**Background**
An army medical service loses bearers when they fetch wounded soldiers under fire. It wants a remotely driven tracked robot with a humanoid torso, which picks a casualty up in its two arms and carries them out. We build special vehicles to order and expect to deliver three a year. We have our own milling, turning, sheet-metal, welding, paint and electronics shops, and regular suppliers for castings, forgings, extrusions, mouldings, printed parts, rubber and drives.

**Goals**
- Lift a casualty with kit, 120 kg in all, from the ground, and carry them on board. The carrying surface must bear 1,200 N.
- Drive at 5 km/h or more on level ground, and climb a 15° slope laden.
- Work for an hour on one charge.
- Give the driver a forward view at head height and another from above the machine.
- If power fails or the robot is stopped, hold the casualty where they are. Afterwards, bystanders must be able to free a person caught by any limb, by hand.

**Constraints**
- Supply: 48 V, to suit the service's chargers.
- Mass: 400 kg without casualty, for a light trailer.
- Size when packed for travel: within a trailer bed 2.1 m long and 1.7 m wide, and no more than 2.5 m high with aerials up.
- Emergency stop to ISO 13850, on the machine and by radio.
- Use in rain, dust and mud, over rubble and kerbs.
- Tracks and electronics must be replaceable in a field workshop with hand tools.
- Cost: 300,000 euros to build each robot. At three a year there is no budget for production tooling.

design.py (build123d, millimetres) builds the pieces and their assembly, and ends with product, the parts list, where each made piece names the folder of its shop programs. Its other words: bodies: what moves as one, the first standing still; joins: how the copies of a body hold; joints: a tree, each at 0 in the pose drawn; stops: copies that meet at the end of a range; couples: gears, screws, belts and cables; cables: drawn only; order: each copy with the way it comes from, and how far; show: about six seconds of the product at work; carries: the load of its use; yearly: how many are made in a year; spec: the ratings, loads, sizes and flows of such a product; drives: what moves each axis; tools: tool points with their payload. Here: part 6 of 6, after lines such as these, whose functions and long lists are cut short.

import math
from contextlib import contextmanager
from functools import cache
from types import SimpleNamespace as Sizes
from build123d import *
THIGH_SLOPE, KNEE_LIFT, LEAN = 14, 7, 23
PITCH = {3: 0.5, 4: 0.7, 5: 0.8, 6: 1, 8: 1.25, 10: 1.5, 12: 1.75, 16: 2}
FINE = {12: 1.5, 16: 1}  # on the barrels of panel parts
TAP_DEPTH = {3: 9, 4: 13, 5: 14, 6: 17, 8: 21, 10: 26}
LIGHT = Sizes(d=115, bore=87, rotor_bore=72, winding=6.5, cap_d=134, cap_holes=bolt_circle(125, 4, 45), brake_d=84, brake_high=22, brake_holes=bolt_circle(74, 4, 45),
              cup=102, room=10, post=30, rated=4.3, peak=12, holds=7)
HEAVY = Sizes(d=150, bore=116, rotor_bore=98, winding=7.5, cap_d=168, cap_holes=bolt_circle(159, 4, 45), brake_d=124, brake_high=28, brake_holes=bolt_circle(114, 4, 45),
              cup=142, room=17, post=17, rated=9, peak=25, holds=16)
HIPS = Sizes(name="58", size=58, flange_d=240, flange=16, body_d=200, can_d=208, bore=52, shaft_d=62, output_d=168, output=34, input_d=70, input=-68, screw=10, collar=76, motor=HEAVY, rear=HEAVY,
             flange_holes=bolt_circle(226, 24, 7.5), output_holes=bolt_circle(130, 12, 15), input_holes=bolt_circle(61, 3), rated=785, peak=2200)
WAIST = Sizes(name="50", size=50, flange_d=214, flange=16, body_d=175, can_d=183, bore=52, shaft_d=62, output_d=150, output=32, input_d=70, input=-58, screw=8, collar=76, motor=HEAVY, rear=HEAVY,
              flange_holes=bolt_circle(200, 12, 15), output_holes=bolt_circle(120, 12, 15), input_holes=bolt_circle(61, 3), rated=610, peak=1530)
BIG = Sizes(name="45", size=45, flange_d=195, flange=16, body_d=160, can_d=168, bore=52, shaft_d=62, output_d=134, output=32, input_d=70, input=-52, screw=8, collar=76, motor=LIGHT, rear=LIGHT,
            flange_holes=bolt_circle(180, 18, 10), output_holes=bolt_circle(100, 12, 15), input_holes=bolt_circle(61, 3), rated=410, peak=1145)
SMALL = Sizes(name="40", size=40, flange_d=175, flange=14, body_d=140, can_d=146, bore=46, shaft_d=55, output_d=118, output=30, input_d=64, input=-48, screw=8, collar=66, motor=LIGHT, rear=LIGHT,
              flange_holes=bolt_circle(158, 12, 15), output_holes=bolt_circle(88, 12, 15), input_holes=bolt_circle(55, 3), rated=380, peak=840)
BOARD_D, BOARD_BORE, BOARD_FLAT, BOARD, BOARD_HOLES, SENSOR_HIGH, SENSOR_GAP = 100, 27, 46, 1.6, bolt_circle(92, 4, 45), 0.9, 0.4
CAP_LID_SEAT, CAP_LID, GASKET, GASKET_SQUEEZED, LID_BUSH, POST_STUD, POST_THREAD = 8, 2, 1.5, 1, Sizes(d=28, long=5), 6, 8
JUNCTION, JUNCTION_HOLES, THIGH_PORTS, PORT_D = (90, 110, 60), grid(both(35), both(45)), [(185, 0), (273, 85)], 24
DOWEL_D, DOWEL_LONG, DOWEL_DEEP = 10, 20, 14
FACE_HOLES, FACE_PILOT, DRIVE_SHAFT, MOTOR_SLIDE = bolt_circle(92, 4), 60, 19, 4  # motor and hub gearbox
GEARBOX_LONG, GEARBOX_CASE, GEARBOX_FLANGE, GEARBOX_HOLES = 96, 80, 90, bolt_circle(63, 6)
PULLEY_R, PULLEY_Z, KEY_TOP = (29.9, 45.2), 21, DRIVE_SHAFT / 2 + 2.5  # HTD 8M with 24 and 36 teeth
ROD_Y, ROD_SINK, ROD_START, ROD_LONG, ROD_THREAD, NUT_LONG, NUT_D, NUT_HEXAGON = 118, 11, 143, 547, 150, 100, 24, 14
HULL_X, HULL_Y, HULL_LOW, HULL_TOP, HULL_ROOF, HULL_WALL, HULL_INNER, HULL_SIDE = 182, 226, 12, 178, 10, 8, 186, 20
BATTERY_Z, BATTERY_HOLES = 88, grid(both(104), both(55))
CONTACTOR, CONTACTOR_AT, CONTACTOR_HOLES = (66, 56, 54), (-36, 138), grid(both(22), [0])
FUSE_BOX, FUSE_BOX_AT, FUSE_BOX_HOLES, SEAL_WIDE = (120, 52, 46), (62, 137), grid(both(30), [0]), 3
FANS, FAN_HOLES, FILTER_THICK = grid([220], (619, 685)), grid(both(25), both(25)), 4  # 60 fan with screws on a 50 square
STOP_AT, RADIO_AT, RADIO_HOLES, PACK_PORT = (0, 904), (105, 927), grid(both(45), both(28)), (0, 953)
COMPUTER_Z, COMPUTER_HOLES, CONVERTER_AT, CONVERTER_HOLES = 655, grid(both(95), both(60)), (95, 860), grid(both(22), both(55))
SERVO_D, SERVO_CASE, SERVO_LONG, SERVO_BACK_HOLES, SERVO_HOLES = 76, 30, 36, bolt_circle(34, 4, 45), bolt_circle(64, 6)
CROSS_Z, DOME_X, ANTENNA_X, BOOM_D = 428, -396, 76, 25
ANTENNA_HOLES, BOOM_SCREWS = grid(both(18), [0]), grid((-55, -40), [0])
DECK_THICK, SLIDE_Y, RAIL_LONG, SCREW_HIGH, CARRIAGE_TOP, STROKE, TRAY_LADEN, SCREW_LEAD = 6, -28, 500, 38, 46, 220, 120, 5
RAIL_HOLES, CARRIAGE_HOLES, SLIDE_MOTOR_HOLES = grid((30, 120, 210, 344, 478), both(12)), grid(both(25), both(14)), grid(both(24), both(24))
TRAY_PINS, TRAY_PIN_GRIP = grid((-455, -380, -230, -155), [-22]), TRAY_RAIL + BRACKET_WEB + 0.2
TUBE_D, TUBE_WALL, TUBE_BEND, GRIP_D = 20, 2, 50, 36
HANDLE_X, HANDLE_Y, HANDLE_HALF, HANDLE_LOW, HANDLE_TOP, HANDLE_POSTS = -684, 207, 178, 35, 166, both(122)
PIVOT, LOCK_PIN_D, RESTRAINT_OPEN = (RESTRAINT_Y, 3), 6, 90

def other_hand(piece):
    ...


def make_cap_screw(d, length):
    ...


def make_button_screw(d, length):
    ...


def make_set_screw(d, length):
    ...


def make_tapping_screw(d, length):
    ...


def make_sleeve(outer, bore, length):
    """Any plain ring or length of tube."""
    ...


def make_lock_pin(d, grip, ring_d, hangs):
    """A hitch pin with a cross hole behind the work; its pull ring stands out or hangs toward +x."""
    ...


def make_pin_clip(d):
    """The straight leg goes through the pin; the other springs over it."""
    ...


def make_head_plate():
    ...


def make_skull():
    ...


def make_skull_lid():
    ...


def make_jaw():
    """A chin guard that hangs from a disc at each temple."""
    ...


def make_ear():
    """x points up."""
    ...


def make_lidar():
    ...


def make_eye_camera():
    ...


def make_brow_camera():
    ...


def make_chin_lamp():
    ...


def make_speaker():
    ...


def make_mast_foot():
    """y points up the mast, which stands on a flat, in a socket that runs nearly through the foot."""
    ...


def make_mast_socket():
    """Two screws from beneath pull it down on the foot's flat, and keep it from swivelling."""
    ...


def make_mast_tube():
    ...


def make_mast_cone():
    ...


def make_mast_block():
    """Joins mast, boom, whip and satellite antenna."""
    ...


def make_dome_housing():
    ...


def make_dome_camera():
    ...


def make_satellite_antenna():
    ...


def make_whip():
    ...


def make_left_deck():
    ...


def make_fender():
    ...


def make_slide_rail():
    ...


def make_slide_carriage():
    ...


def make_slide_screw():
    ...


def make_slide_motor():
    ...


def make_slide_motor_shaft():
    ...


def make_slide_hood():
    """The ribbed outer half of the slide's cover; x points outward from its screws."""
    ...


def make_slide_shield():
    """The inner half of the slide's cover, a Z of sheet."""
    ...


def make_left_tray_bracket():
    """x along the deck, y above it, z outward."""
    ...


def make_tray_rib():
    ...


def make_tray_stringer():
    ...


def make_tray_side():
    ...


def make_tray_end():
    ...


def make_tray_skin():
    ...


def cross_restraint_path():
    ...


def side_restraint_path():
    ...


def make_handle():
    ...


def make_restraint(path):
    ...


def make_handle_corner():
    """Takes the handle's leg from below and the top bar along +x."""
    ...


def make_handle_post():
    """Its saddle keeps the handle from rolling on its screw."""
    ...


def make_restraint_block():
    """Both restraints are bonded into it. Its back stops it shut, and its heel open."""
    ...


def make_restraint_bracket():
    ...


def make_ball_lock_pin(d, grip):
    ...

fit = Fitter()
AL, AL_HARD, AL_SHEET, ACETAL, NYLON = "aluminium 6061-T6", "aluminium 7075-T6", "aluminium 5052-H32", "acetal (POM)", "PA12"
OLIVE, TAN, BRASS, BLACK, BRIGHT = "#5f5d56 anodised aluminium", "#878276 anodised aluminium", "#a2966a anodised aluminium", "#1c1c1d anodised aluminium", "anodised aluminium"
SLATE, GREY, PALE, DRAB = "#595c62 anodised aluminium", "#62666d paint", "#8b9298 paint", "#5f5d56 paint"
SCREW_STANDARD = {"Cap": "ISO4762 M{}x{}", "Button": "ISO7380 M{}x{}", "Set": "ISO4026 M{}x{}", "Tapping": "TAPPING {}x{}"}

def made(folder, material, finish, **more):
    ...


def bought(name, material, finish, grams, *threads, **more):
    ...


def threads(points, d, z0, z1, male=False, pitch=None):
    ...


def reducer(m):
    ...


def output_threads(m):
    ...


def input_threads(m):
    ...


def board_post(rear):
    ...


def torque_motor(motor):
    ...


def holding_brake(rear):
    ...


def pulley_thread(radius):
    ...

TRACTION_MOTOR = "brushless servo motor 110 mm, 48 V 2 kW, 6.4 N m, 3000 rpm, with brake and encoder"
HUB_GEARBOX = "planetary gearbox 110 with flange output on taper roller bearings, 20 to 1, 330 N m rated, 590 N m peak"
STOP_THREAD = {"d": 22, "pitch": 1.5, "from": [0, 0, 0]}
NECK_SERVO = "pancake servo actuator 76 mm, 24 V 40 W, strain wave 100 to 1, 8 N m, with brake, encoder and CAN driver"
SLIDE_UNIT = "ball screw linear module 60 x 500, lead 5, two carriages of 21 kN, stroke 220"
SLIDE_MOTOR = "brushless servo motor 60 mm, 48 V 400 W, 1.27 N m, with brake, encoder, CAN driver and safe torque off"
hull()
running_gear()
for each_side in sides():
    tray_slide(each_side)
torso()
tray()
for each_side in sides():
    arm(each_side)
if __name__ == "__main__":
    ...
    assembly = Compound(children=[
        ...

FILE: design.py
        *fit.copies("Head plate", make_head_plate()),  # Head plate
        *fit.copies("Skull", make_skull()),  # Skull
        *fit.copies("Skull lid", make_skull_lid()),  # Skull lid
        *fit.copies("Jaw", make_jaw()),  # Jaw
        *fit.copies("Ear", make_ear()),  # Ear
        *fit.copies("Lidar", make_lidar()),  # Lidar
        *fit.copies("Eye camera", make_eye_camera()),  # Eye camera
        *fit.copies("Brow camera", make_brow_camera()),  # Brow camera
        *fit.copies("Chin lamp", make_chin_lamp()),  # Chin lamp
        *fit.copies("Speaker", make_speaker()),  # Speaker
        *fit.copies("Mast foot", make_mast_foot()),  # Mast foot
        *fit.copies("Mast socket", make_mast_socket()),  # Mast socket
        *fit.copies("Mast tube", make_mast_tube()),  # Mast tube
        *fit.copies("Mast cone", make_mast_cone()),  # Mast cone
        *fit.copies("Mast block", make_mast_block()),  # Mast block
        *fit.copies("Boom", make_sleeve(BOOM_D, BOOM_D - 4, -DOME_X - 60)),  # Boom
        *fit.copies("Dome housing", make_dome_housing()),  # Dome housing
        *fit.copies("Dome camera", make_dome_camera()),  # Dome camera
        *fit.copies("Satellite antenna", make_satellite_antenna()),  # Satellite antenna
        *fit.copies("Whip", make_whip()),  # Whip
        *fit.copies("Left deck", make_left_deck()),  # Left deck
        *fit.copies("Right deck", other_hand(make_left_deck())),  # Right deck
        *fit.copies("Fender", make_fender()),  # Fender
        *fit.copies("Slide rail", make_slide_rail()),  # Slide rail
        *fit.copies("Slide carriage", make_slide_carriage()),  # Slide carriage
        *fit.copies("Slide screw", make_slide_screw()),  # Slide screw
        *fit.copies("Slide motor", make_slide_motor()),  # Slide motor
        *fit.copies("Slide motor shaft", make_slide_motor_shaft()),  # Slide motor shaft
        *fit.copies("Slide hood", make_slide_hood()),  # Slide hood
        *fit.copies("Slide shield", make_slide_shield()),  # Slide shield
        *fit.copies("Left tray bracket", make_left_tray_bracket()),  # Left tray bracket
        *fit.copies("Right tray bracket", other_hand(make_left_tray_bracket())),  # Right tray bracket
        *fit.copies("Tray rib", make_tray_rib()),  # Tray rib
        *fit.copies("Tray stringer", make_tray_stringer()),  # Tray stringer
        *fit.copies("Tray side", make_tray_side()),  # Tray side
        *fit.copies("Tray end", make_tray_end()),  # Tray end
        *fit.copies("Tray skin", make_tray_skin()),  # Tray skin
        *fit.copies("Tray pin", make_lock_pin(10, TRAY_PIN_GRIP, 44, True)),  # Tray pin
        *fit.copies("Tray pin clip", make_pin_clip(10)),  # Tray pin clip
        *fit.copies("Handle", make_handle()),  # Handle
        *fit.copies("Handle bar", make_sleeve(TUBE_D, TUBE_D - 2 * TUBE_WALL, 2 * HANDLE_HALF - 24)),  # Handle bar
        *fit.copies("Handle corner", make_handle_corner()),  # Handle corner
        *fit.copies("Handle post", make_handle_post()),  # Handle post
        *fit.copies("Cross restraint", make_restraint(cross_restraint_path())),  # Cross restraint
        *fit.copies("Side restraint", make_restraint(side_restraint_path())),  # Side restraint
        *fit.copies("Restraint block", make_restraint_block()),  # Restraint block
        *fit.copies("Restraint bracket", make_restraint_bracket()),  # Restraint bracket
        *fit.copies("Restraint pin", make_ball_lock_pin(LOCK_PIN_D, 125)),  # Restraint pin
        *fit.copies("Foam grip 220", make_sleeve(GRIP_D, TUBE_D + 0.05, 220)),  # Foam grip 220
        *fit.copies("Foam grip 170", make_sleeve(GRIP_D, TUBE_D + 0.05, 170)),  # Foam grip 170
        *fit.copies("Foam grip 45", make_sleeve(GRIP_D, TUBE_D + 0.05, 45)),  # Foam grip 45
        *fit.copies("Button screw M3x6", make_button_screw(3, 6)),  # Button screw M3x6
        *fit.copies("Button screw M3x16", make_button_screw(3, 16)),  # Button screw M3x16
        *fit.copies("Button screw M4x6", make_button_screw(4, 6)),  # Button screw M4x6
        *fit.copies("Button screw M4x8", make_button_screw(4, 8)),  # Button screw M4x8
        *fit.copies("Button screw M4x10", make_button_screw(4, 10)),  # Button screw M4x10
        *fit.copies("Button screw M4x12", make_button_screw(4, 12)),  # Button screw M4x12
        *fit.copies("Button screw M4x16", make_button_screw(4, 16)),  # Button screw M4x16
        *fit.copies("Button screw M4x20", make_button_screw(4, 20)),  # Button screw M4x20
        *fit.copies("Button screw M5x10", make_button_screw(5, 10)),  # Button screw M5x10
        *fit.copies("Button screw M5x14", make_button_screw(5, 14)),  # Button screw M5x14
        *fit.copies("Button screw M5x20", make_button_screw(5, 20)),  # Button screw M5x20
        *fit.copies("Button screw M6x16", make_button_screw(6, 16)),  # Button screw M6x16
        *fit.copies("Button screw M6x20", make_button_screw(6, 20)),  # Button screw M6x20
        *fit.copies("Button screw M6x30", make_button_screw(6, 30)),  # Button screw M6x30
        *fit.copies("Button screw M8x10", make_button_screw(8, 10)),  # Button screw M8x10
        *fit.copies("Button screw M8x20", make_button_screw(8, 20)),  # Button screw M8x20
        *fit.copies("Button screw M8x25", make_button_screw(8, 25)),  # Button screw M8x25
        *fit.copies("Button screw M10x35", make_button_screw(10, 35)),  # Button screw M10x35
        *fit.copies("Cap screw M3x12", make_cap_screw(3, 12)),  # Cap screw M3x12
        *fit.copies("Cap screw M4x12", make_cap_screw(4, 12)),  # Cap screw M4x12
        *fit.copies("Cap screw M4x14", make_cap_screw(4, 14)),  # Cap screw M4x14
        *fit.copies("Cap screw M4x16", make_cap_screw(4, 16)),  # Cap screw M4x16
        *fit.copies("Cap screw M4x18", make_cap_screw(4, 18)),  # Cap screw M4x18
        *fit.copies("Cap screw M4x20", make_cap_screw(4, 20)),  # Cap screw M4x20
        *fit.copies("Cap screw M4x25", make_cap_screw(4, 25)),  # Cap screw M4x25
        *fit.copies("Cap screw M4x35", make_cap_screw(4, 35)),  # Cap screw M4x35
        *fit.copies("Cap screw M4x40", make_cap_screw(4, 40)),  # Cap screw M4x40
        *fit.copies("Cap screw M4x55", make_cap_screw(4, 55)),  # Cap screw M4x55
        *fit.copies("Cap screw M5x12", make_cap_screw(5, 12)),  # Cap screw M5x12
        *fit.copies("Cap screw M5x16", make_cap_screw(5, 16)),  # Cap screw M5x16
        *fit.copies("Cap screw M5x18", make_cap_screw(5, 18)),  # Cap screw M5x18
        *fit.copies("Cap screw M5x20", make_cap_screw(5, 20)),  # Cap screw M5x20
        *fit.copies("Cap screw M5x50", make_cap_screw(5, 50)),  # Cap screw M5x50
        *fit.copies("Cap screw M6x16", make_cap_screw(6, 16)),  # Cap screw M6x16
        *fit.copies("Cap screw M6x22", make_cap_screw(6, 22)),  # Cap screw M6x22
        *fit.copies("Cap screw M6x25", make_cap_screw(6, 25)),  # Cap screw M6x25
        *fit.copies("Cap screw M6x35", make_cap_screw(6, 35)),  # Cap screw M6x35
        *fit.copies("Cap screw M6x45", make_cap_screw(6, 45)),  # Cap screw M6x45
        *fit.copies("Cap screw M8x14", make_cap_screw(8, 14)),  # Cap screw M8x14
        *fit.copies("Cap screw M8x16", make_cap_screw(8, 16)),  # Cap screw M8x16
        *fit.copies("Cap screw M8x20", make_cap_screw(8, 20)),  # Cap screw M8x20
        *fit.copies("Cap screw M8x22", make_cap_screw(8, 22)),  # Cap screw M8x22
        *fit.copies("Cap screw M8x25", make_cap_screw(8, 25)),  # Cap screw M8x25
        *fit.copies("Cap screw M8x35", make_cap_screw(8, 35)),  # Cap screw M8x35
        *fit.copies("Cap screw M10x20", make_cap_screw(10, 20)),  # Cap screw M10x20
        *fit.copies("Cap screw M10x30", make_cap_screw(10, 30)),  # Cap screw M10x30
        *fit.copies("Cap screw M10x35", make_cap_screw(10, 35)),  # Cap screw M10x35
        *fit.copies("Set screw M5x10", make_set_screw(5, 10)),  # Set screw M5x10
        *fit.copies("Set screw M5x20", make_set_screw(5, 20)),  # Set screw M5x20
        *fit.copies("Tapping screw 3.5x9.5", make_tapping_screw(3.5, 9.5)),  # Tapping screw 3.5x9.5
        *fit.copies("Tapping screw 3.5x13", make_tapping_screw(3.5, 13)),  # Tapping screw 3.5x13
        *fit.copies("Tapping screw 3.5x19", make_tapping_screw(3.5, 19)),  # Tapping screw 3.5x19
        *fit.copies("Tapping screw 3.5x25", make_tapping_screw(3.5, 25)),  # Tapping screw 3.5x25
    ])

pieces = {
    "Reducer 58 housing": bought(reducer(HIPS), "alloy steel", "grey steel", 15030),
    "Reducer 58 output": bought(reducer(HIPS), "bearing steel", "bright steel", 4400, output_threads(HIPS)),
    "Wave generator 58": bought(reducer(HIPS), "alloy steel", "bright steel", 570, input_threads(HIPS)),
    "Reducer 50 housing": bought(reducer(WAIST), "alloy steel", "grey steel", 10980),
    "Reducer 50 output": bought(reducer(WAIST), "bearing steel", "bright steel", 2950, output_threads(WAIST)),
    "Wave generator 50": bought(reducer(WAIST), "alloy steel", "bright steel", 570, input_threads(WAIST)),
    "Reducer 45 housing": bought(reducer(BIG), "alloy steel", "grey steel", 7090),
    "Reducer 45 output": bought(reducer(BIG), "bearing steel", "bright steel", 2000, output_threads(BIG)),
    "Wave generator 45": bought(reducer(BIG), "alloy steel", "bright steel", 570, input_threads(BIG)),
    "Reducer 40 housing": bought(reducer(SMALL), "alloy steel", "grey steel", 5426),
    "Reducer 40 output": bought(reducer(SMALL), "bearing steel", "bright steel", 1540, output_threads(SMALL)),
    "Wave generator 40": bought(reducer(SMALL), "alloy steel", "bright steel", 470, input_threads(SMALL)),
    "Stator 115": bought(torque_motor(LIGHT), "laminated silicon steel and copper", "copper", 924),
    "Stator 150": bought(torque_motor(HEAVY), "laminated silicon steel and copper", "copper", 1594),
    "Motor rotor 115": bought(torque_motor(LIGHT), "steel ring with neodymium magnets", "nickel", 367),
    "Motor rotor 150": bought(torque_motor(HEAVY), "steel ring with neodymium magnets", "nickel", 603),
    "Motor can 58": made("motor_can_58", AL, BRIGHT),
    "Motor can 50": made("motor_can_50", AL, BRIGHT),
    "Motor can 45": made("motor_can_45", AL, BRIGHT),
    "Motor can 45 knee": made("motor_can_45_knee", AL, BRIGHT),
    "Motor can 40": made("motor_can_40", AL, BRIGHT),
    "Shoulder knuckle": made("shoulder_knuckle", AL_HARD, TAN),
    "Elbow knuckle": made("elbow_knuckle", AL_HARD, TAN),
    "Rotor shaft 58": made("rotor_shaft_58", AL_HARD, "aluminium"),
    "Rotor shaft 45": made("rotor_shaft_45", AL_HARD, "aluminium"),
    "Rotor shaft 45 knee": made("rotor_shaft_45_knee", AL_HARD, "aluminium"),
    "Rotor shaft 40": made("rotor_shaft_40", AL_HARD, "aluminium"),
    "End cap 115": made("end_cap_115", AL, BRIGHT),
    "End cap 150": made("end_cap_150", AL, BRIGHT),
    "Rotor bearing inner": bought("sealed ball bearing 61808, 40 x 52 x 7", "bearing steel", "bright steel", 15),
    "Rotor bearing outer": bought("sealed ball bearing 61808, 40 x 52 x 7", "bearing steel", "bright steel", 19),
    "Wave spring": bought("bearing preload wave washer for a 52 bore, 51.5 x 46.5 x 0.4, free height 3.5", "spring steel", "steel", 1.2, flexible=True),
    "Brake body 115": bought(holding_brake(LIGHT), "mild steel S235", "zinc steel", 540),
    "Brake body 150": bought(holding_brake(HEAVY), "mild steel S235", "zinc steel", 1380, threads(BOARD_HOLES, 3, HEAVY.brake_high, HEAVY.brake_high - POST_THREAD)),
    "Brake disc 115": bought(holding_brake(LIGHT), "aluminium hub and disc with linings", "black linings", 42),
    "Brake disc 150": bought(holding_brake(HEAVY), "aluminium hub and disc with linings", "black linings", 85),
    "Cable liner 58": made("cable_liner_58", AL, BRIGHT),
    "Cable liner 50": made("cable_liner_50", AL, BRIGHT),
    "Cable liner 45": made("cable_liner_45", AL, BRIGHT),
    "Cable liner 45 knee": made("cable_liner_45_knee", AL, BRIGHT),
    "Cable liner 40": made("cable_liner_40", AL, BRIGHT),
    "Rotor encoder ring": bought("absolute magnetic encoder ring for iC-MU150, axial, 64 and 63 pole pairs, on a hub of bore 35", "magnetic rubber on steel", "black magnetic rim on steel", 50),
    "Output encoder ring": bought("absolute magnetic encoder ring for iC-MU200, axial, 44.5 x 25 x 2.5, 32 and 31 pole pairs", "magnetic rubber on steel", "black magnetic rim on steel", 15),
    "Rotor ring shim": bought("shim rings DIN 988 35 x 45, chosen from 0.1 to 2", "spring steel", "steel", 4.9),
    "Output ring shim": bought("shim rings DIN 988 25 x 35, chosen from 0.1 to 2", "spring steel", "steel", 3.7),
    "Lead bush": bought("nylon insulating bush 18 x 16 x 9", "PA6", "black plastic", 0.6),
    "Board spacer": bought("aluminium spacer 6 x 3.2 x 5", "aluminium", "aluminium", 0.3),
    "Board post 30": board_post(LIGHT),
    "Board post 17": board_post(HEAVY),
    "Driver board": made("driver_board", "FR4", "green plastic"),
    "Joint socket": bought("IP67 combination D-sub 7W2, right-angle for boards, two 40 A and five signal pins, M3 inserts", "PBT, brass and steel", "nickel", 22),
    "Socket bezel 115": made("socket_bezel_115", NYLON, "black plastic"),
    "Socket bezel 150": made("socket_bezel_150", NYLON, "black plastic"),
    "Cap lid 115": made("cap_lid_115", AL, BRIGHT),
    "Cap lid 150": made("cap_lid_150", AL, BRIGHT),
    "Lid gasket 115": made("lid_gasket_115", "foam", "black rubber"),
    "Lid gasket 150": made("lid_gasket_150", "foam", "black rubber"),
    "Lid bush": bought("polymer plain bush 28 x 25 x 5", "acetal (POM)", "grey plastic", 1),
    "Heat pad": bought("soft thermal gap pad 46 x 8 x 2, 6 W/m K", "silicone", "grey rubber", 2),
    "Rear track": bought("corded rubber track 170 wide, 61 drive lugs a row at a pitch of 40, guide lugs between them", "rubber NR", "black rubber", 7490),
    "Front track": bought("corded rubber track 170 wide, 65 drive lugs a row at a pitch of 40, guide lugs between them", "rubber NR", "black rubber", 7990),
    "Drive sprocket": made("drive_sprocket", ACETAL, "#2b2d40 plastic"),
    "Hip sprocket": made("hip_sprocket", ACETAL, "#2b2d40 plastic"),
    "Tail sprocket": made("tail_sprocket", ACETAL, "#2b2d40 plastic"),
    "Idler hub": made("idler_hub", AL, BLACK),
    "Knee hub": made("knee_hub", AL, BLACK),
    "Knee key": bought("parallel key DIN6885 A 6 x 6 x 50, steel C45", "steel", "bright steel", 14),
    "Drive hub": made("drive_hub", AL, BLACK),
    "Wheel stub": made("wheel_stub", AL_HARD, BRIGHT),
    "Stub bearing inner": bought("sealed thin section ball bearing 100 x 116 x 8, four-point", "bearing steel", "bright steel", 62),
    "Stub bearing outer": bought("sealed thin section ball bearing 100 x 116 x 8, four-point", "bearing steel", "bright steel", 70),
    "Axle": made("axle", AL_HARD, "aluminium"),
    "Tail axle": made("tail_axle", AL_HARD, "aluminium"),
    "Axle collar": bought("spacer sleeve 32 x 25.2 x 15", "aluminium", "aluminium", 12),
    "Idler bearing inner": bought("sealed ball bearing 6205, 25 x 52 x 15", "bearing steel", "bright steel", 50),
    "Idler bearing outer": bought("sealed ball bearing 6205, 25 x 52 x 15", "bearing steel", "bright steel", 78),
    "Tail eccentric": made("tail_eccentric", AL_HARD, OLIVE),
    "Spacer pin": made("spacer_pin", AL_HARD, BRIGHT),
    "Roller": made("roller", ACETAL, "black plastic"),
    "Roller axle": made("roller_axle", AL_HARD, BRIGHT),
    "Roller bearing inner": bought("sealed ball bearing 6003, 17 x 35 x 10", "bearing steel", "bright steel", 15),
    "Roller bearing outer": bought("sealed ball bearing 6003, 17 x 35 x 10", "bearing steel", "bright steel", 24),
    "Roller spacer": bought("aluminium spacer sleeve 20 x 17.2 x 36", "aluminium", "aluminium", 8),
    "Knee drum": made("knee_drum", AL, BLACK),
    "Cross tube": made("cross_tube", AL, BLACK),
    "Cross tube lid": made("cross_tube_lid", NYLON, "black plastic"),
    "Knee flange": made("knee_flange", AL_HARD, BRIGHT),
    "Knee shaft": made("knee_shaft", AL_HARD, "aluminium"),
    "Dowel": {"bought": f"ISO2338 {DOWEL_D}x{DOWEL_LONG}"},
    "Knee sleeve": made("knee_sleeve", AL_HARD, "aluminium"),
    "Bearing spacer": made("bearing_spacer", AL, BRIGHT),
    "Hub spacer": made("hub_spacer", AL, BRIGHT),
    "Knee ring": made("knee_ring", AL, BRASS),
    "Shaft bearing inner": bought("sealed ball bearing 61816, 80 x 100 x 10", "bearing steel", "bright steel", 70),
    "Shaft bearing outer": bought("sealed ball bearing 61816, 80 x 100 x 10", "bearing steel", "bright steel", 80),
    "Sleeve bearing inner": bought("sealed thin section ball bearing 110 x 126 x 8, four-point", "bearing steel", "bright steel", 70),
    "Sleeve bearing outer": bought("sealed thin section ball bearing 110 x 126 x 8, four-point", "bearing steel", "bright steel", 80),
    "Shaft shim": bought("shim ring 80 x 88 x 2", "spring steel", "steel", 16),
    "Left thigh outer plate": made("left_thigh_outer_plate", AL, OLIVE),
    "Right thigh outer plate": made("right_thigh_outer_plate", AL, OLIVE),
    "Left deck skirt": made("left_deck_skirt", AL, OLIVE),
    "Right deck skirt": made("right_deck_skirt", AL, OLIVE),
    "Left thigh inner plate": made("left_thigh_inner_plate", AL, OLIVE),
    "Right thigh inner plate": made("right_thigh_inner_plate", AL, OLIVE),
    "Left hatch": made("left_hatch", AL, BRASS),
    "Right hatch": made("right_hatch", AL, BRASS),
    "Cable duct": made("cable_duct", NYLON, DRAB),
    "Grommet": bought("rubber grommet for a 24 hole in 8 plate, bore 21", "rubber EPDM", "black rubber", 2),
    "Drum grommet": bought("rubber grommet for a 24 hole in a curved wall of 3, bore 21", "rubber EPDM", "black rubber", 2),
    "Junction box": bought("sealed fused junction box with braking chopper and resistor, 48 V 100 A, keyed plugs", "aluminium", "black paint", 700, threads(JUNCTION_HOLES, 4, 0, TAP_DEPTH[4])),
    "Flipper inner plate": made("flipper_inner_plate", AL, TAN),
    "Rib cover": made("rib_cover", NYLON, DRAB),
    "Flipper outer plate": made("flipper_outer_plate", AL_HARD, OLIVE),
    "Carrier": made("carrier", AL_HARD, TAN),
    "Rod seat": made("rod_seat", AL, OLIVE),
    "Rod guide": made("rod_guide", AL, OLIVE),
    "Carrier lug": made("carrier_lug", AL, TAN),
    "Tension rod": made("tension_rod", AL_HARD, BRIGHT, threads=threads([(0, 0)], 16, ROD_LONG, ROD_LONG - ROD_THREAD, True)),
    "Tension nut": made("tension_nut", AL_HARD, OLIVE, threads=threads([(0, 0)], 16, NUT_LONG, NUT_LONG - 28)),
    "Rod skid": made("rod_skid", NYLON, "black plastic"),
    "Nut skid": made("nut_skid", NYLON, "black plastic"),
    "Traction motor": bought(TRACTION_MOTOR, "aluminium and steel", "black paint", 5820, threads(FACE_HOLES, 8, 0, -TAP_DEPTH[8])),
    "Traction motor shaft": bought(TRACTION_MOTOR, "steel", "bright steel", 280),
    "Hub gearbox": bought(HUB_GEARBOX, "alloy steel", "grey steel", 4130, threads(FACE_HOLES, 8, 0, -TAP_DEPTH[8])),
    "Hub gearbox input": bought(HUB_GEARBOX, "alloy steel", "bright steel", 320),
    "Hub gearbox flange": bought(HUB_GEARBOX, "alloy steel", "bright steel", 750, threads(GEARBOX_HOLES, 8, -GEARBOX_LONG, -GEARBOX_CASE - 0.1)),
    "Motor pulley": bought("timing pulley HTD 8M, 24 teeth, 20 wide, bore 19 with keyway", "aluminium", "aluminium", 190, pulley_thread(PULLEY_R[0])),
    "Gearbox pulley": bought("timing pulley HTD 8M, 36 teeth, 20 wide, no flanges, bore 19 with keyway", "aluminium", "aluminium", 440, pulley_thread(PULLEY_R[1])),
    "Toothed belt": bought("timing belt HTD 760-8M-20", "rubber CR", "black rubber", 90),
    "Belt case": made("belt_case", NYLON, "#878276 paint"),
    "Case gasket": made("case_gasket", "foam", "black rubber"),
    "Beam nose": made("beam_nose", NYLON, DRAB),
    "Amplifier box": made("amplifier_box", AL, BRASS),
    "Traction amplifier": bought("sealed servo amplifier 48 V, 100 A peak to the motor, CAN, brake output, safe torque off, keyed sockets", "aluminium", "black paint", 600),
    "Beam link": made("beam_link", ACETAL, "#5f5d56 plastic"),
    "Hull side": made("hull_side", AL, OLIVE),
    "Hull panel": made("hull_panel", AL, OLIVE),
    "Hull top": made("hull_top", AL_HARD, OLIVE),
    "Belly pan": made("belly_pan", NYLON, DRAB),
    "Belly seal": bought("self-adhesive EPDM foam tape 3 x 1.5, 452 long", "foam", "black rubber", 0.3),
    "Vent plug": bought("pressure equalising vent plug M12 x 1.5", "stainless steel", "steel", 50, threads([(0, 0)], 12, 0, -HULL_WALL, True, FINE[12])),
    "Battery": bought("lithium-ion battery 48 V 21 Ah 80 A, with protection board, thermistor, fuse and keyed plug", "lithium-ion cells in aluminium", "black paint", 6500, threads(BATTERY_HOLES, 5, 0, TAP_DEPTH[5])),
    "Contactor": bought("sealed contactor 48 V 200 A with precharge and mirror contact, coil 24 V 4 W", "plastic and copper", "black plastic", 430, threads(CONTACTOR_HOLES, 5, 0, TAP_DEPTH[5])),
    "Fuse box": bought("fuse box 58 V 200 A, six ways, keyed sockets", "PA66 and copper", "black plastic", 350, threads(FUSE_BOX_HOLES, 5, 0, TAP_DEPTH[5])),
    "Waist ring": made("waist_ring", AL, SLATE),
    "Waist bearing inner": bought("sealed slim crossed roller bearing 250 x 276 x 13", "bearing steel", "bright steel", 430),
    "Waist bearing outer": bought("sealed slim crossed roller bearing 250 x 276 x 13", "bearing steel", "bright steel", 450),
    "Inner clamp ring": made("inner_clamp_ring", AL_HARD, BRIGHT),
    "Outer clamp ring": made("outer_clamp_ring", AL_HARD, SLATE),
    "Column": made("column", AL_HARD, SLATE),
    "Torso base": made("torso_base", AL, OLIVE),
    "Foot bar": made("foot_bar", AL_HARD, OLIVE),
    "Left torso side": made("left_torso_side", AL, SLATE),
    "Right torso side": made("right_torso_side", AL, SLATE),
    "Torso strut": made("torso_strut", AL_HARD, BRIGHT),
    "Back plate": made("back_plate", AL, OLIVE),
    "Shoulder beam": made("shoulder_beam", AL, BRIGHT),
    "Chest shell": made("chest_shell", NYLON, GREY),
    "Belly shell": made("belly_shell", NYLON, DRAB),
    "Collar shell": made("collar_shell", NYLON, GREY),
    "Shoulder guard": made("shoulder_guard", NYLON, "black plastic"),
    "Left pack side": made("left_pack_side", AL, OLIVE),
    "Right pack side": made("right_pack_side", AL, OLIVE),
    "Pack top": made("pack_top", AL, OLIVE),
    "Pack floor": made("pack_floor", AL, OLIVE),
    "Fin panel": made("fin_panel", AL, OLIVE),
    "Socket panel": made("socket_panel", AL, OLIVE),
    "Pack spine": made("pack_spine", NYLON, DRAB),
    "Pack hood": made("pack_hood", NYLON, DRAB),
    "Back grommet": bought("rubber grommet for a 50 hole in 5 plate, bore 44", "rubber EPDM", "black rubber", 6),
    "Hood grommet": bought("rubber grommet for a 20 hole in 5 plate, bore 16", "rubber EPDM", "black rubber", 2),
    "Cable saddle": bought("nylon cable saddle 14 x 8, two M3 holes", "PA6", "black plastic", 1),
    "Power button": bought("latching push switch M16 x 1, red, two poles, 48 V 2 A", "plastic", "red plastic", 18, threads([(0, 0)], 16, 0, -16, True, FINE[16])),
    "Service socket": bought("circular panel socket M16 x 1, 8 pins, with cap", "brass", "nickel", 25, threads([(0, 0)], 16, 0, -16, True, FINE[16])),
    "Data socket": bought("sealed D-sub socket, 9 pins", "brass", "nickel", 10),
    "Charge gauge": bought("panel charge gauge 24 V 0.2 W", "PC", "#d8cf9a plastic", 10),
    "Release keypad": bought("sealed panel keypad, six momentary keys in a row, 48 V 2 A", "PC", "#d5dade plastic", 25),
    "Stop button": bought("one-piece mushroom emergency stop switch, M22 barrel, head 30, twist release, 2 NC, 24 V 3 A", "plastic", "red plastic", 55, [{"male": True, **STOP_THREAD, "to": [0, 0, -16]}]),
    "Stop button nut": bought("fixing ring M22 x 1.5", "plastic", "black plastic", 3, [{"male": False, **STOP_THREAD, "to": [0, 0, 6]}]),
    "Radio stop receiver": bought("radio emergency stop receiver 24 V 2 W, two channels and a reset contact, in a sealed box", "PC", "#c9cbcb plastic", 420, threads(RADIO_HOLES, 4, 0, TAP_DEPTH[4])),
    "Fan": bought("axial fan 60 x 60 x 15, 24 V 2 W, with M4 inserts", "PBT", "black plastic", 45, threads(FAN_HOLES, 4, 0, 15)),
    "Fan filter": bought("splash-proof fan filter 60 x 60 x 4", "PA6", "black plastic", 6),
    "Computer": bought("rugged computer 24 V 60 W with CAN, inertial unit, satellite receiver and radio modem", "aluminium", "black paint", 2400, threads(COMPUTER_HOLES, 4, 0, TAP_DEPTH[4])),
    "Converter": bought("DC-DC converter 48 V to 24 V 400 W, fused, with remote switch input", "aluminium", "aluminium", 650, threads(CONVERTER_HOLES, 4, 0, TAP_DEPTH[4])),
    "Stop board": made("stop_board", "FR4", "green plastic"),
    "Shoulder cone": made("shoulder_cone", AL_HARD, TAN),
    "Arm splitter": bought("potted three-way distribution block 48 V 60 A, with signal lines and keyed sockets", "PA66 and brass", "black plastic", 45),
    "Output cheek": made("output_cheek", AL_HARD, BRIGHT),
    "Bearing cheek": made("bearing_cheek", AL_HARD, BRIGHT),
    "Cheek bearing inner": bought("sealed thin section ball bearing 110 x 126 x 8, four-point", "bearing steel", "bright steel", 70),
    "Cheek bearing outer": bought("sealed thin section ball bearing 110 x 126 x 8, four-point", "bearing steel", "bright steel", 80),
    "Twist plate": made("twist_plate", AL_HARD, BRIGHT),
    "Forearm plate": made("forearm_plate", AL_HARD, BRIGHT),
    "Upper arm cover A": made("upper_arm_cover_a", NYLON, GREY),
    "Upper arm cover B": made("upper_arm_cover_b", NYLON, GREY),
    "Forearm cover": made("forearm_cover", NYLON, GREY),
    "Tie rod": made("tie_rod", AL, "aluminium"),
    "Wrist plate": made("wrist_plate", AL_HARD, OLIVE),
    "Blade root": made("blade_root", AL_HARD, TAN),
    "Blade": made("blade", AL_HARD, TAN),
    "Wrist pin": bought("hitch pin 12 x 160 with cross hole and pull ring", "stainless steel", "blackened steel", 190),
    "Wrist pin clip": bought("R-clip 2 mm for a 12 pin", "spring steel", "zinc steel", 2, flexible=True),
    "Neck servo": bought(NECK_SERVO, "aluminium and steel", "black paint", 470, threads(SERVO_BACK_HOLES, 4, 0, TAP_DEPTH[4])),
    "Neck servo output": bought(NECK_SERVO, "steel", "steel", 130, threads(SERVO_HOLES, 4, SERVO_LONG, SERVO_CASE)),
    "Neck": made("neck", NYLON, "#3c3f45 paint"),
    "Neck cup": made("neck_cup", AL, "aluminium"),
    "Neck pivot": made("neck_pivot", AL_HARD, "aluminium"),
    "Head yoke": made("head_yoke", AL, BLACK),
    "Head plate": made("head_plate", AL, BLACK),
    "Skull": made("skull", NYLON, PALE),
    "Skull lid": made("skull_lid", AL_SHEET, PALE),
    "Jaw": made("jaw", NYLON, PALE),
    "Ear": made("ear", NYLON, PALE),
    "Lidar": bought("16-beam lidar sensor 103 x 72, 24 V 8 W", "aluminium", "aluminium", 830, threads([(0, 0)], 6, 0, 10)),
    "Eye camera": bought("flanged colour camera 30 mm, 24 V 2 W", "aluminium and glass", "black paint", 80),
    "Brow camera": bought("thermal and depth camera unit, 24 V 4 W", "aluminium and glass", "black paint", 160),
    "Chin lamp": bought("LED work lamp 34 mm, 24 V 3 W", "aluminium and glass", "white plastic", 30),
    "Speaker": bought("speaker 50 mm, 8 ohm 3 W", "steel and paper", "black paint", 40),
    "Mast foot": made("mast_foot", AL, SLATE),
    "Mast socket": made("mast_socket", AL, BRIGHT),
    "Mast tube": made("mast_tube", AL, BLACK),
    "Mast cone": made("mast_cone", AL, BRIGHT),
    "Mast block": made("mast_block", AL, BRIGHT),
    "Boom": made("boom", AL, BLACK),
    "Dome housing": made("dome_housing", AL, BRIGHT),
    "Dome camera": bought("pan and tilt dome camera 88 mm, 24 V 5 W", "PC", "clear", 210),
    "Satellite antenna": bought("satellite positioning antenna 90 mm", "aluminium and ASA", "#b9b5aa plastic", 330, threads(ANTENNA_HOLES, 4, 0, TAP_DEPTH[4])),
    "Whip": bought("whip antenna 480 mm with M10 stud", "glass fibre", "black plastic", 140, threads([(0, 0)], 10, 0, -12, True)),
    "Left deck": made("left_deck", AL, OLIVE),
    "Right deck": made("right_deck", AL, OLIVE),
    "Fender": made("fender", AL, OLIVE),

    "Slide rail": bought(SLIDE_UNIT, "steel", "blackened steel", 2700, [{"male": False, "d": 4, "pitch": PITCH[4], "from": [RAIL_LONG + 14, y, SCREW_HIGH + z], "to": [RAIL_LONG + 1, y, SCREW_HIGH + z]} for y, z in SLIDE_MOTOR_HOLES]),
    "Slide carriage": bought(SLIDE_UNIT, "steel", "steel", 390, threads(CARRIAGE_HOLES, 5, CARRIAGE_TOP, CARRIAGE_TOP - 12)),
    "Slide screw": bought(SLIDE_UNIT, "steel", "bright steel", 430),
    "Slide motor": bought(SLIDE_MOTOR, "aluminium and steel", "#5a5a58 paint", 1770),
    "Slide motor shaft": bought(SLIDE_MOTOR, "steel", "bright steel", 30),
    "Slide hood": made("slide_hood", NYLON, DRAB),
    "Slide shield": made("slide_shield", AL_SHEET, OLIVE),
    "Left tray bracket": made("left_tray_bracket", AL_HARD, BLACK),
    "Right tray bracket": made("right_tray_bracket", AL_HARD, BLACK),
    "Tray rib": made("tray_rib", AL, BLACK),
    "Tray stringer": made("tray_stringer", AL, BLACK),
    "Tray side": made("tray_side", AL, BLACK),
    "Tray end": made("tray_end", AL, BLACK),
    "Tray skin": made("tray_skin", AL, BLACK),
    "Tray pin": bought("hitch pin 10 x 22 with cross hole and pull ring", "stainless steel", "stainless steel", 60),
    "Tray pin clip": bought("R-clip 2 mm for a 10 pin", "spring steel", "zinc steel", 2, flexible=True),
    "Handle": made("handle", AL, BLACK),
    "Handle bar": made("handle_bar", AL, BLACK),
    "Handle corner": made("handle_corner", AL, BLACK),
    "Handle post": made("handle_post", AL, BLACK),
    "Cross restraint": made("cross_restraint", AL, BLACK),
    "Side restraint": made("side_restraint", AL, BLACK),
    "Restraint block": made("restraint_block", AL, BLACK),
    "Restraint bracket": made("restraint_bracket", AL, BLACK),
    "Restraint pin": bought("ball lock pin 6 x 125", "stainless steel", "stainless steel", 50),
    "Foam grip 220": bought("foam grip 36 x 20 x 220", "foam", "#303134 rubber", 25),
    "Foam grip 170": bought("foam grip 36 x 20 x 170", "foam", "#303134 rubber", 20),
    "Foam grip 45": bought("foam grip 36 x 20 x 45", "foam", "#303134 rubber", 5),
    **{name: {"bought": SCREW_STANDARD[kind].format(d, length)} for name, (kind, d, length) in fit.screw_sizes.items()},
}

def both_sides(**moves):
    return {f"{side} {joint.replace('_', ' ')}": value for side in ("left", "right") for joint, value in moves.items()}


product = {
    "name": "Tracked casualty-rescue robot",
    "yearly": 3,
    "pieces": pieces,
    "bodies": fit.bodies,
    "joins": fit.joins,
    # Ranges are each joint's own, and the controller keeps other links apart: the torso meets the tray at 27 of lean, or at 45 with the tray out
    # To reach the floor it kneels 34 on the front modules, runs the tray out and leans 43.
    # A casualty rides with the tray 120 out, which leaves room for an arm between tray and column; the tray creeps home from there only when empty.
    "joints": fit.joints,
    "stops": fit.stops,
    "couples": fit.couples,
    # Hip and tray each have a motor on both sides: the left one is named, and the rating is the pair's
    # A full lift takes hip, knees and shoulders above their rated torque for some seconds; the brakes then hold it: 5120 N m at the hips, 2560 at the waist and at each knee, 1120 in the arms.
    "drives": list(fit.drives.values()),
    "tools": fit.tools,
    # Batteries: two of 48 V, 21 Ah and 80 A, joined in the right fuse box. From there a 15 A fuse and a joint cable lead, unswitched, up the waist to the converter.
    # 48 V rail: 160 A from that box through both contactors in series to the left fuse box. The controller keeps the drives' sum, and each trunk, within its fuse.
    #   A joint's driver board gives its motor 15 A, and 42 A at peak, for which it takes 25 A from the rail. It has the brake's output, the thermistor's input and both encoders' sensors.
    #   Hips and waist: a 30 A fuse and a joint cable each. Three 80 A fuses and trunks feed the junction boxes of both rear modules and of the chest.
    #   Rear module's box: knee (30 A, joint cable), slide motor with its own driver (15 A, joint cable), traction amplifier (60 A, trunk through the knee; 2.4 kW, 100 A to the motor at peak).
    #   Chest's box: each shoulder pitch (30 A, joint cable), and each arm's loom (40 A) to a splitter, from which roll, twist and elbow have a joint cable each.
    # 24 V rail: converter, 16 A. It feeds the stop board, which feeds the neck servos, and the computer with fans, lidar, cameras, lamp, speakers and gauge.
    #   The power button's second pole switches it. The charger reaches the batteries through the service socket and the unswitched feed.
    #   The left fans blow into the backpack, and the right ones out, all through filters.
    # Stop: button and radio receiver open two channels. Each drops its own contactor, cuts the neck servos, and takes away a stop line that every driver needs for gates and brake.
    #   It stays stopped until the radio's reset is pressed, which works only if all relays and both contactors have opened.
    # Brake release: while its key on the backpack is held, a joint's brake gets 48 V from the unswitched feed or the charger, past stop circuit and controller, and the limb is moved by hand.
    #   The twelve keys free one axis each: shoulder pitch, roll, twist, elbow and knee of either side, the waist, and both hips.
    "cables": fit.cables,
    "order": fit.steps,
    "carries": [{"on": ["Tray skin-1"], "newtons": 1200}],
    "spec": {"grams": 400000, "volts": 48, "size": [1850, 1500, 2210]},
    "show": [
        {"move": {**both_sides(track=360, knee=-KNEE_LIFT), "neck pan": 35}, "seconds": 1.2},
        {"move": {**both_sides(shoulder_pitch=50, elbow=-50), "hip": -6, "neck pan": 0, "neck tilt": -15}, "seconds": 1.2},
        {"move": {**both_sides(shoulder_roll=-22, arm_twist=6, elbow=-56)}, "seconds": 1},
        {"move": {**both_sides(shoulder_pitch=62, elbow=-80), "hip": -LEAN, "neck tilt": -10, "tray": STROKE}, "seconds": 1.2},
        {"move": {**both_sides(knee=35, track=0), "waist": 40}, "seconds": 1.2},
        {"move": {**both_sides(knee=0, shoulder_roll=0, arm_twist=0), "waist": 0, "neck tilt": 0}, "seconds": 1},
        {"move": {**both_sides(shoulder_pitch=0, elbow=0), "hip": 0, "tray": TRAY_LADEN}, "seconds": 1.2},
    ],
}
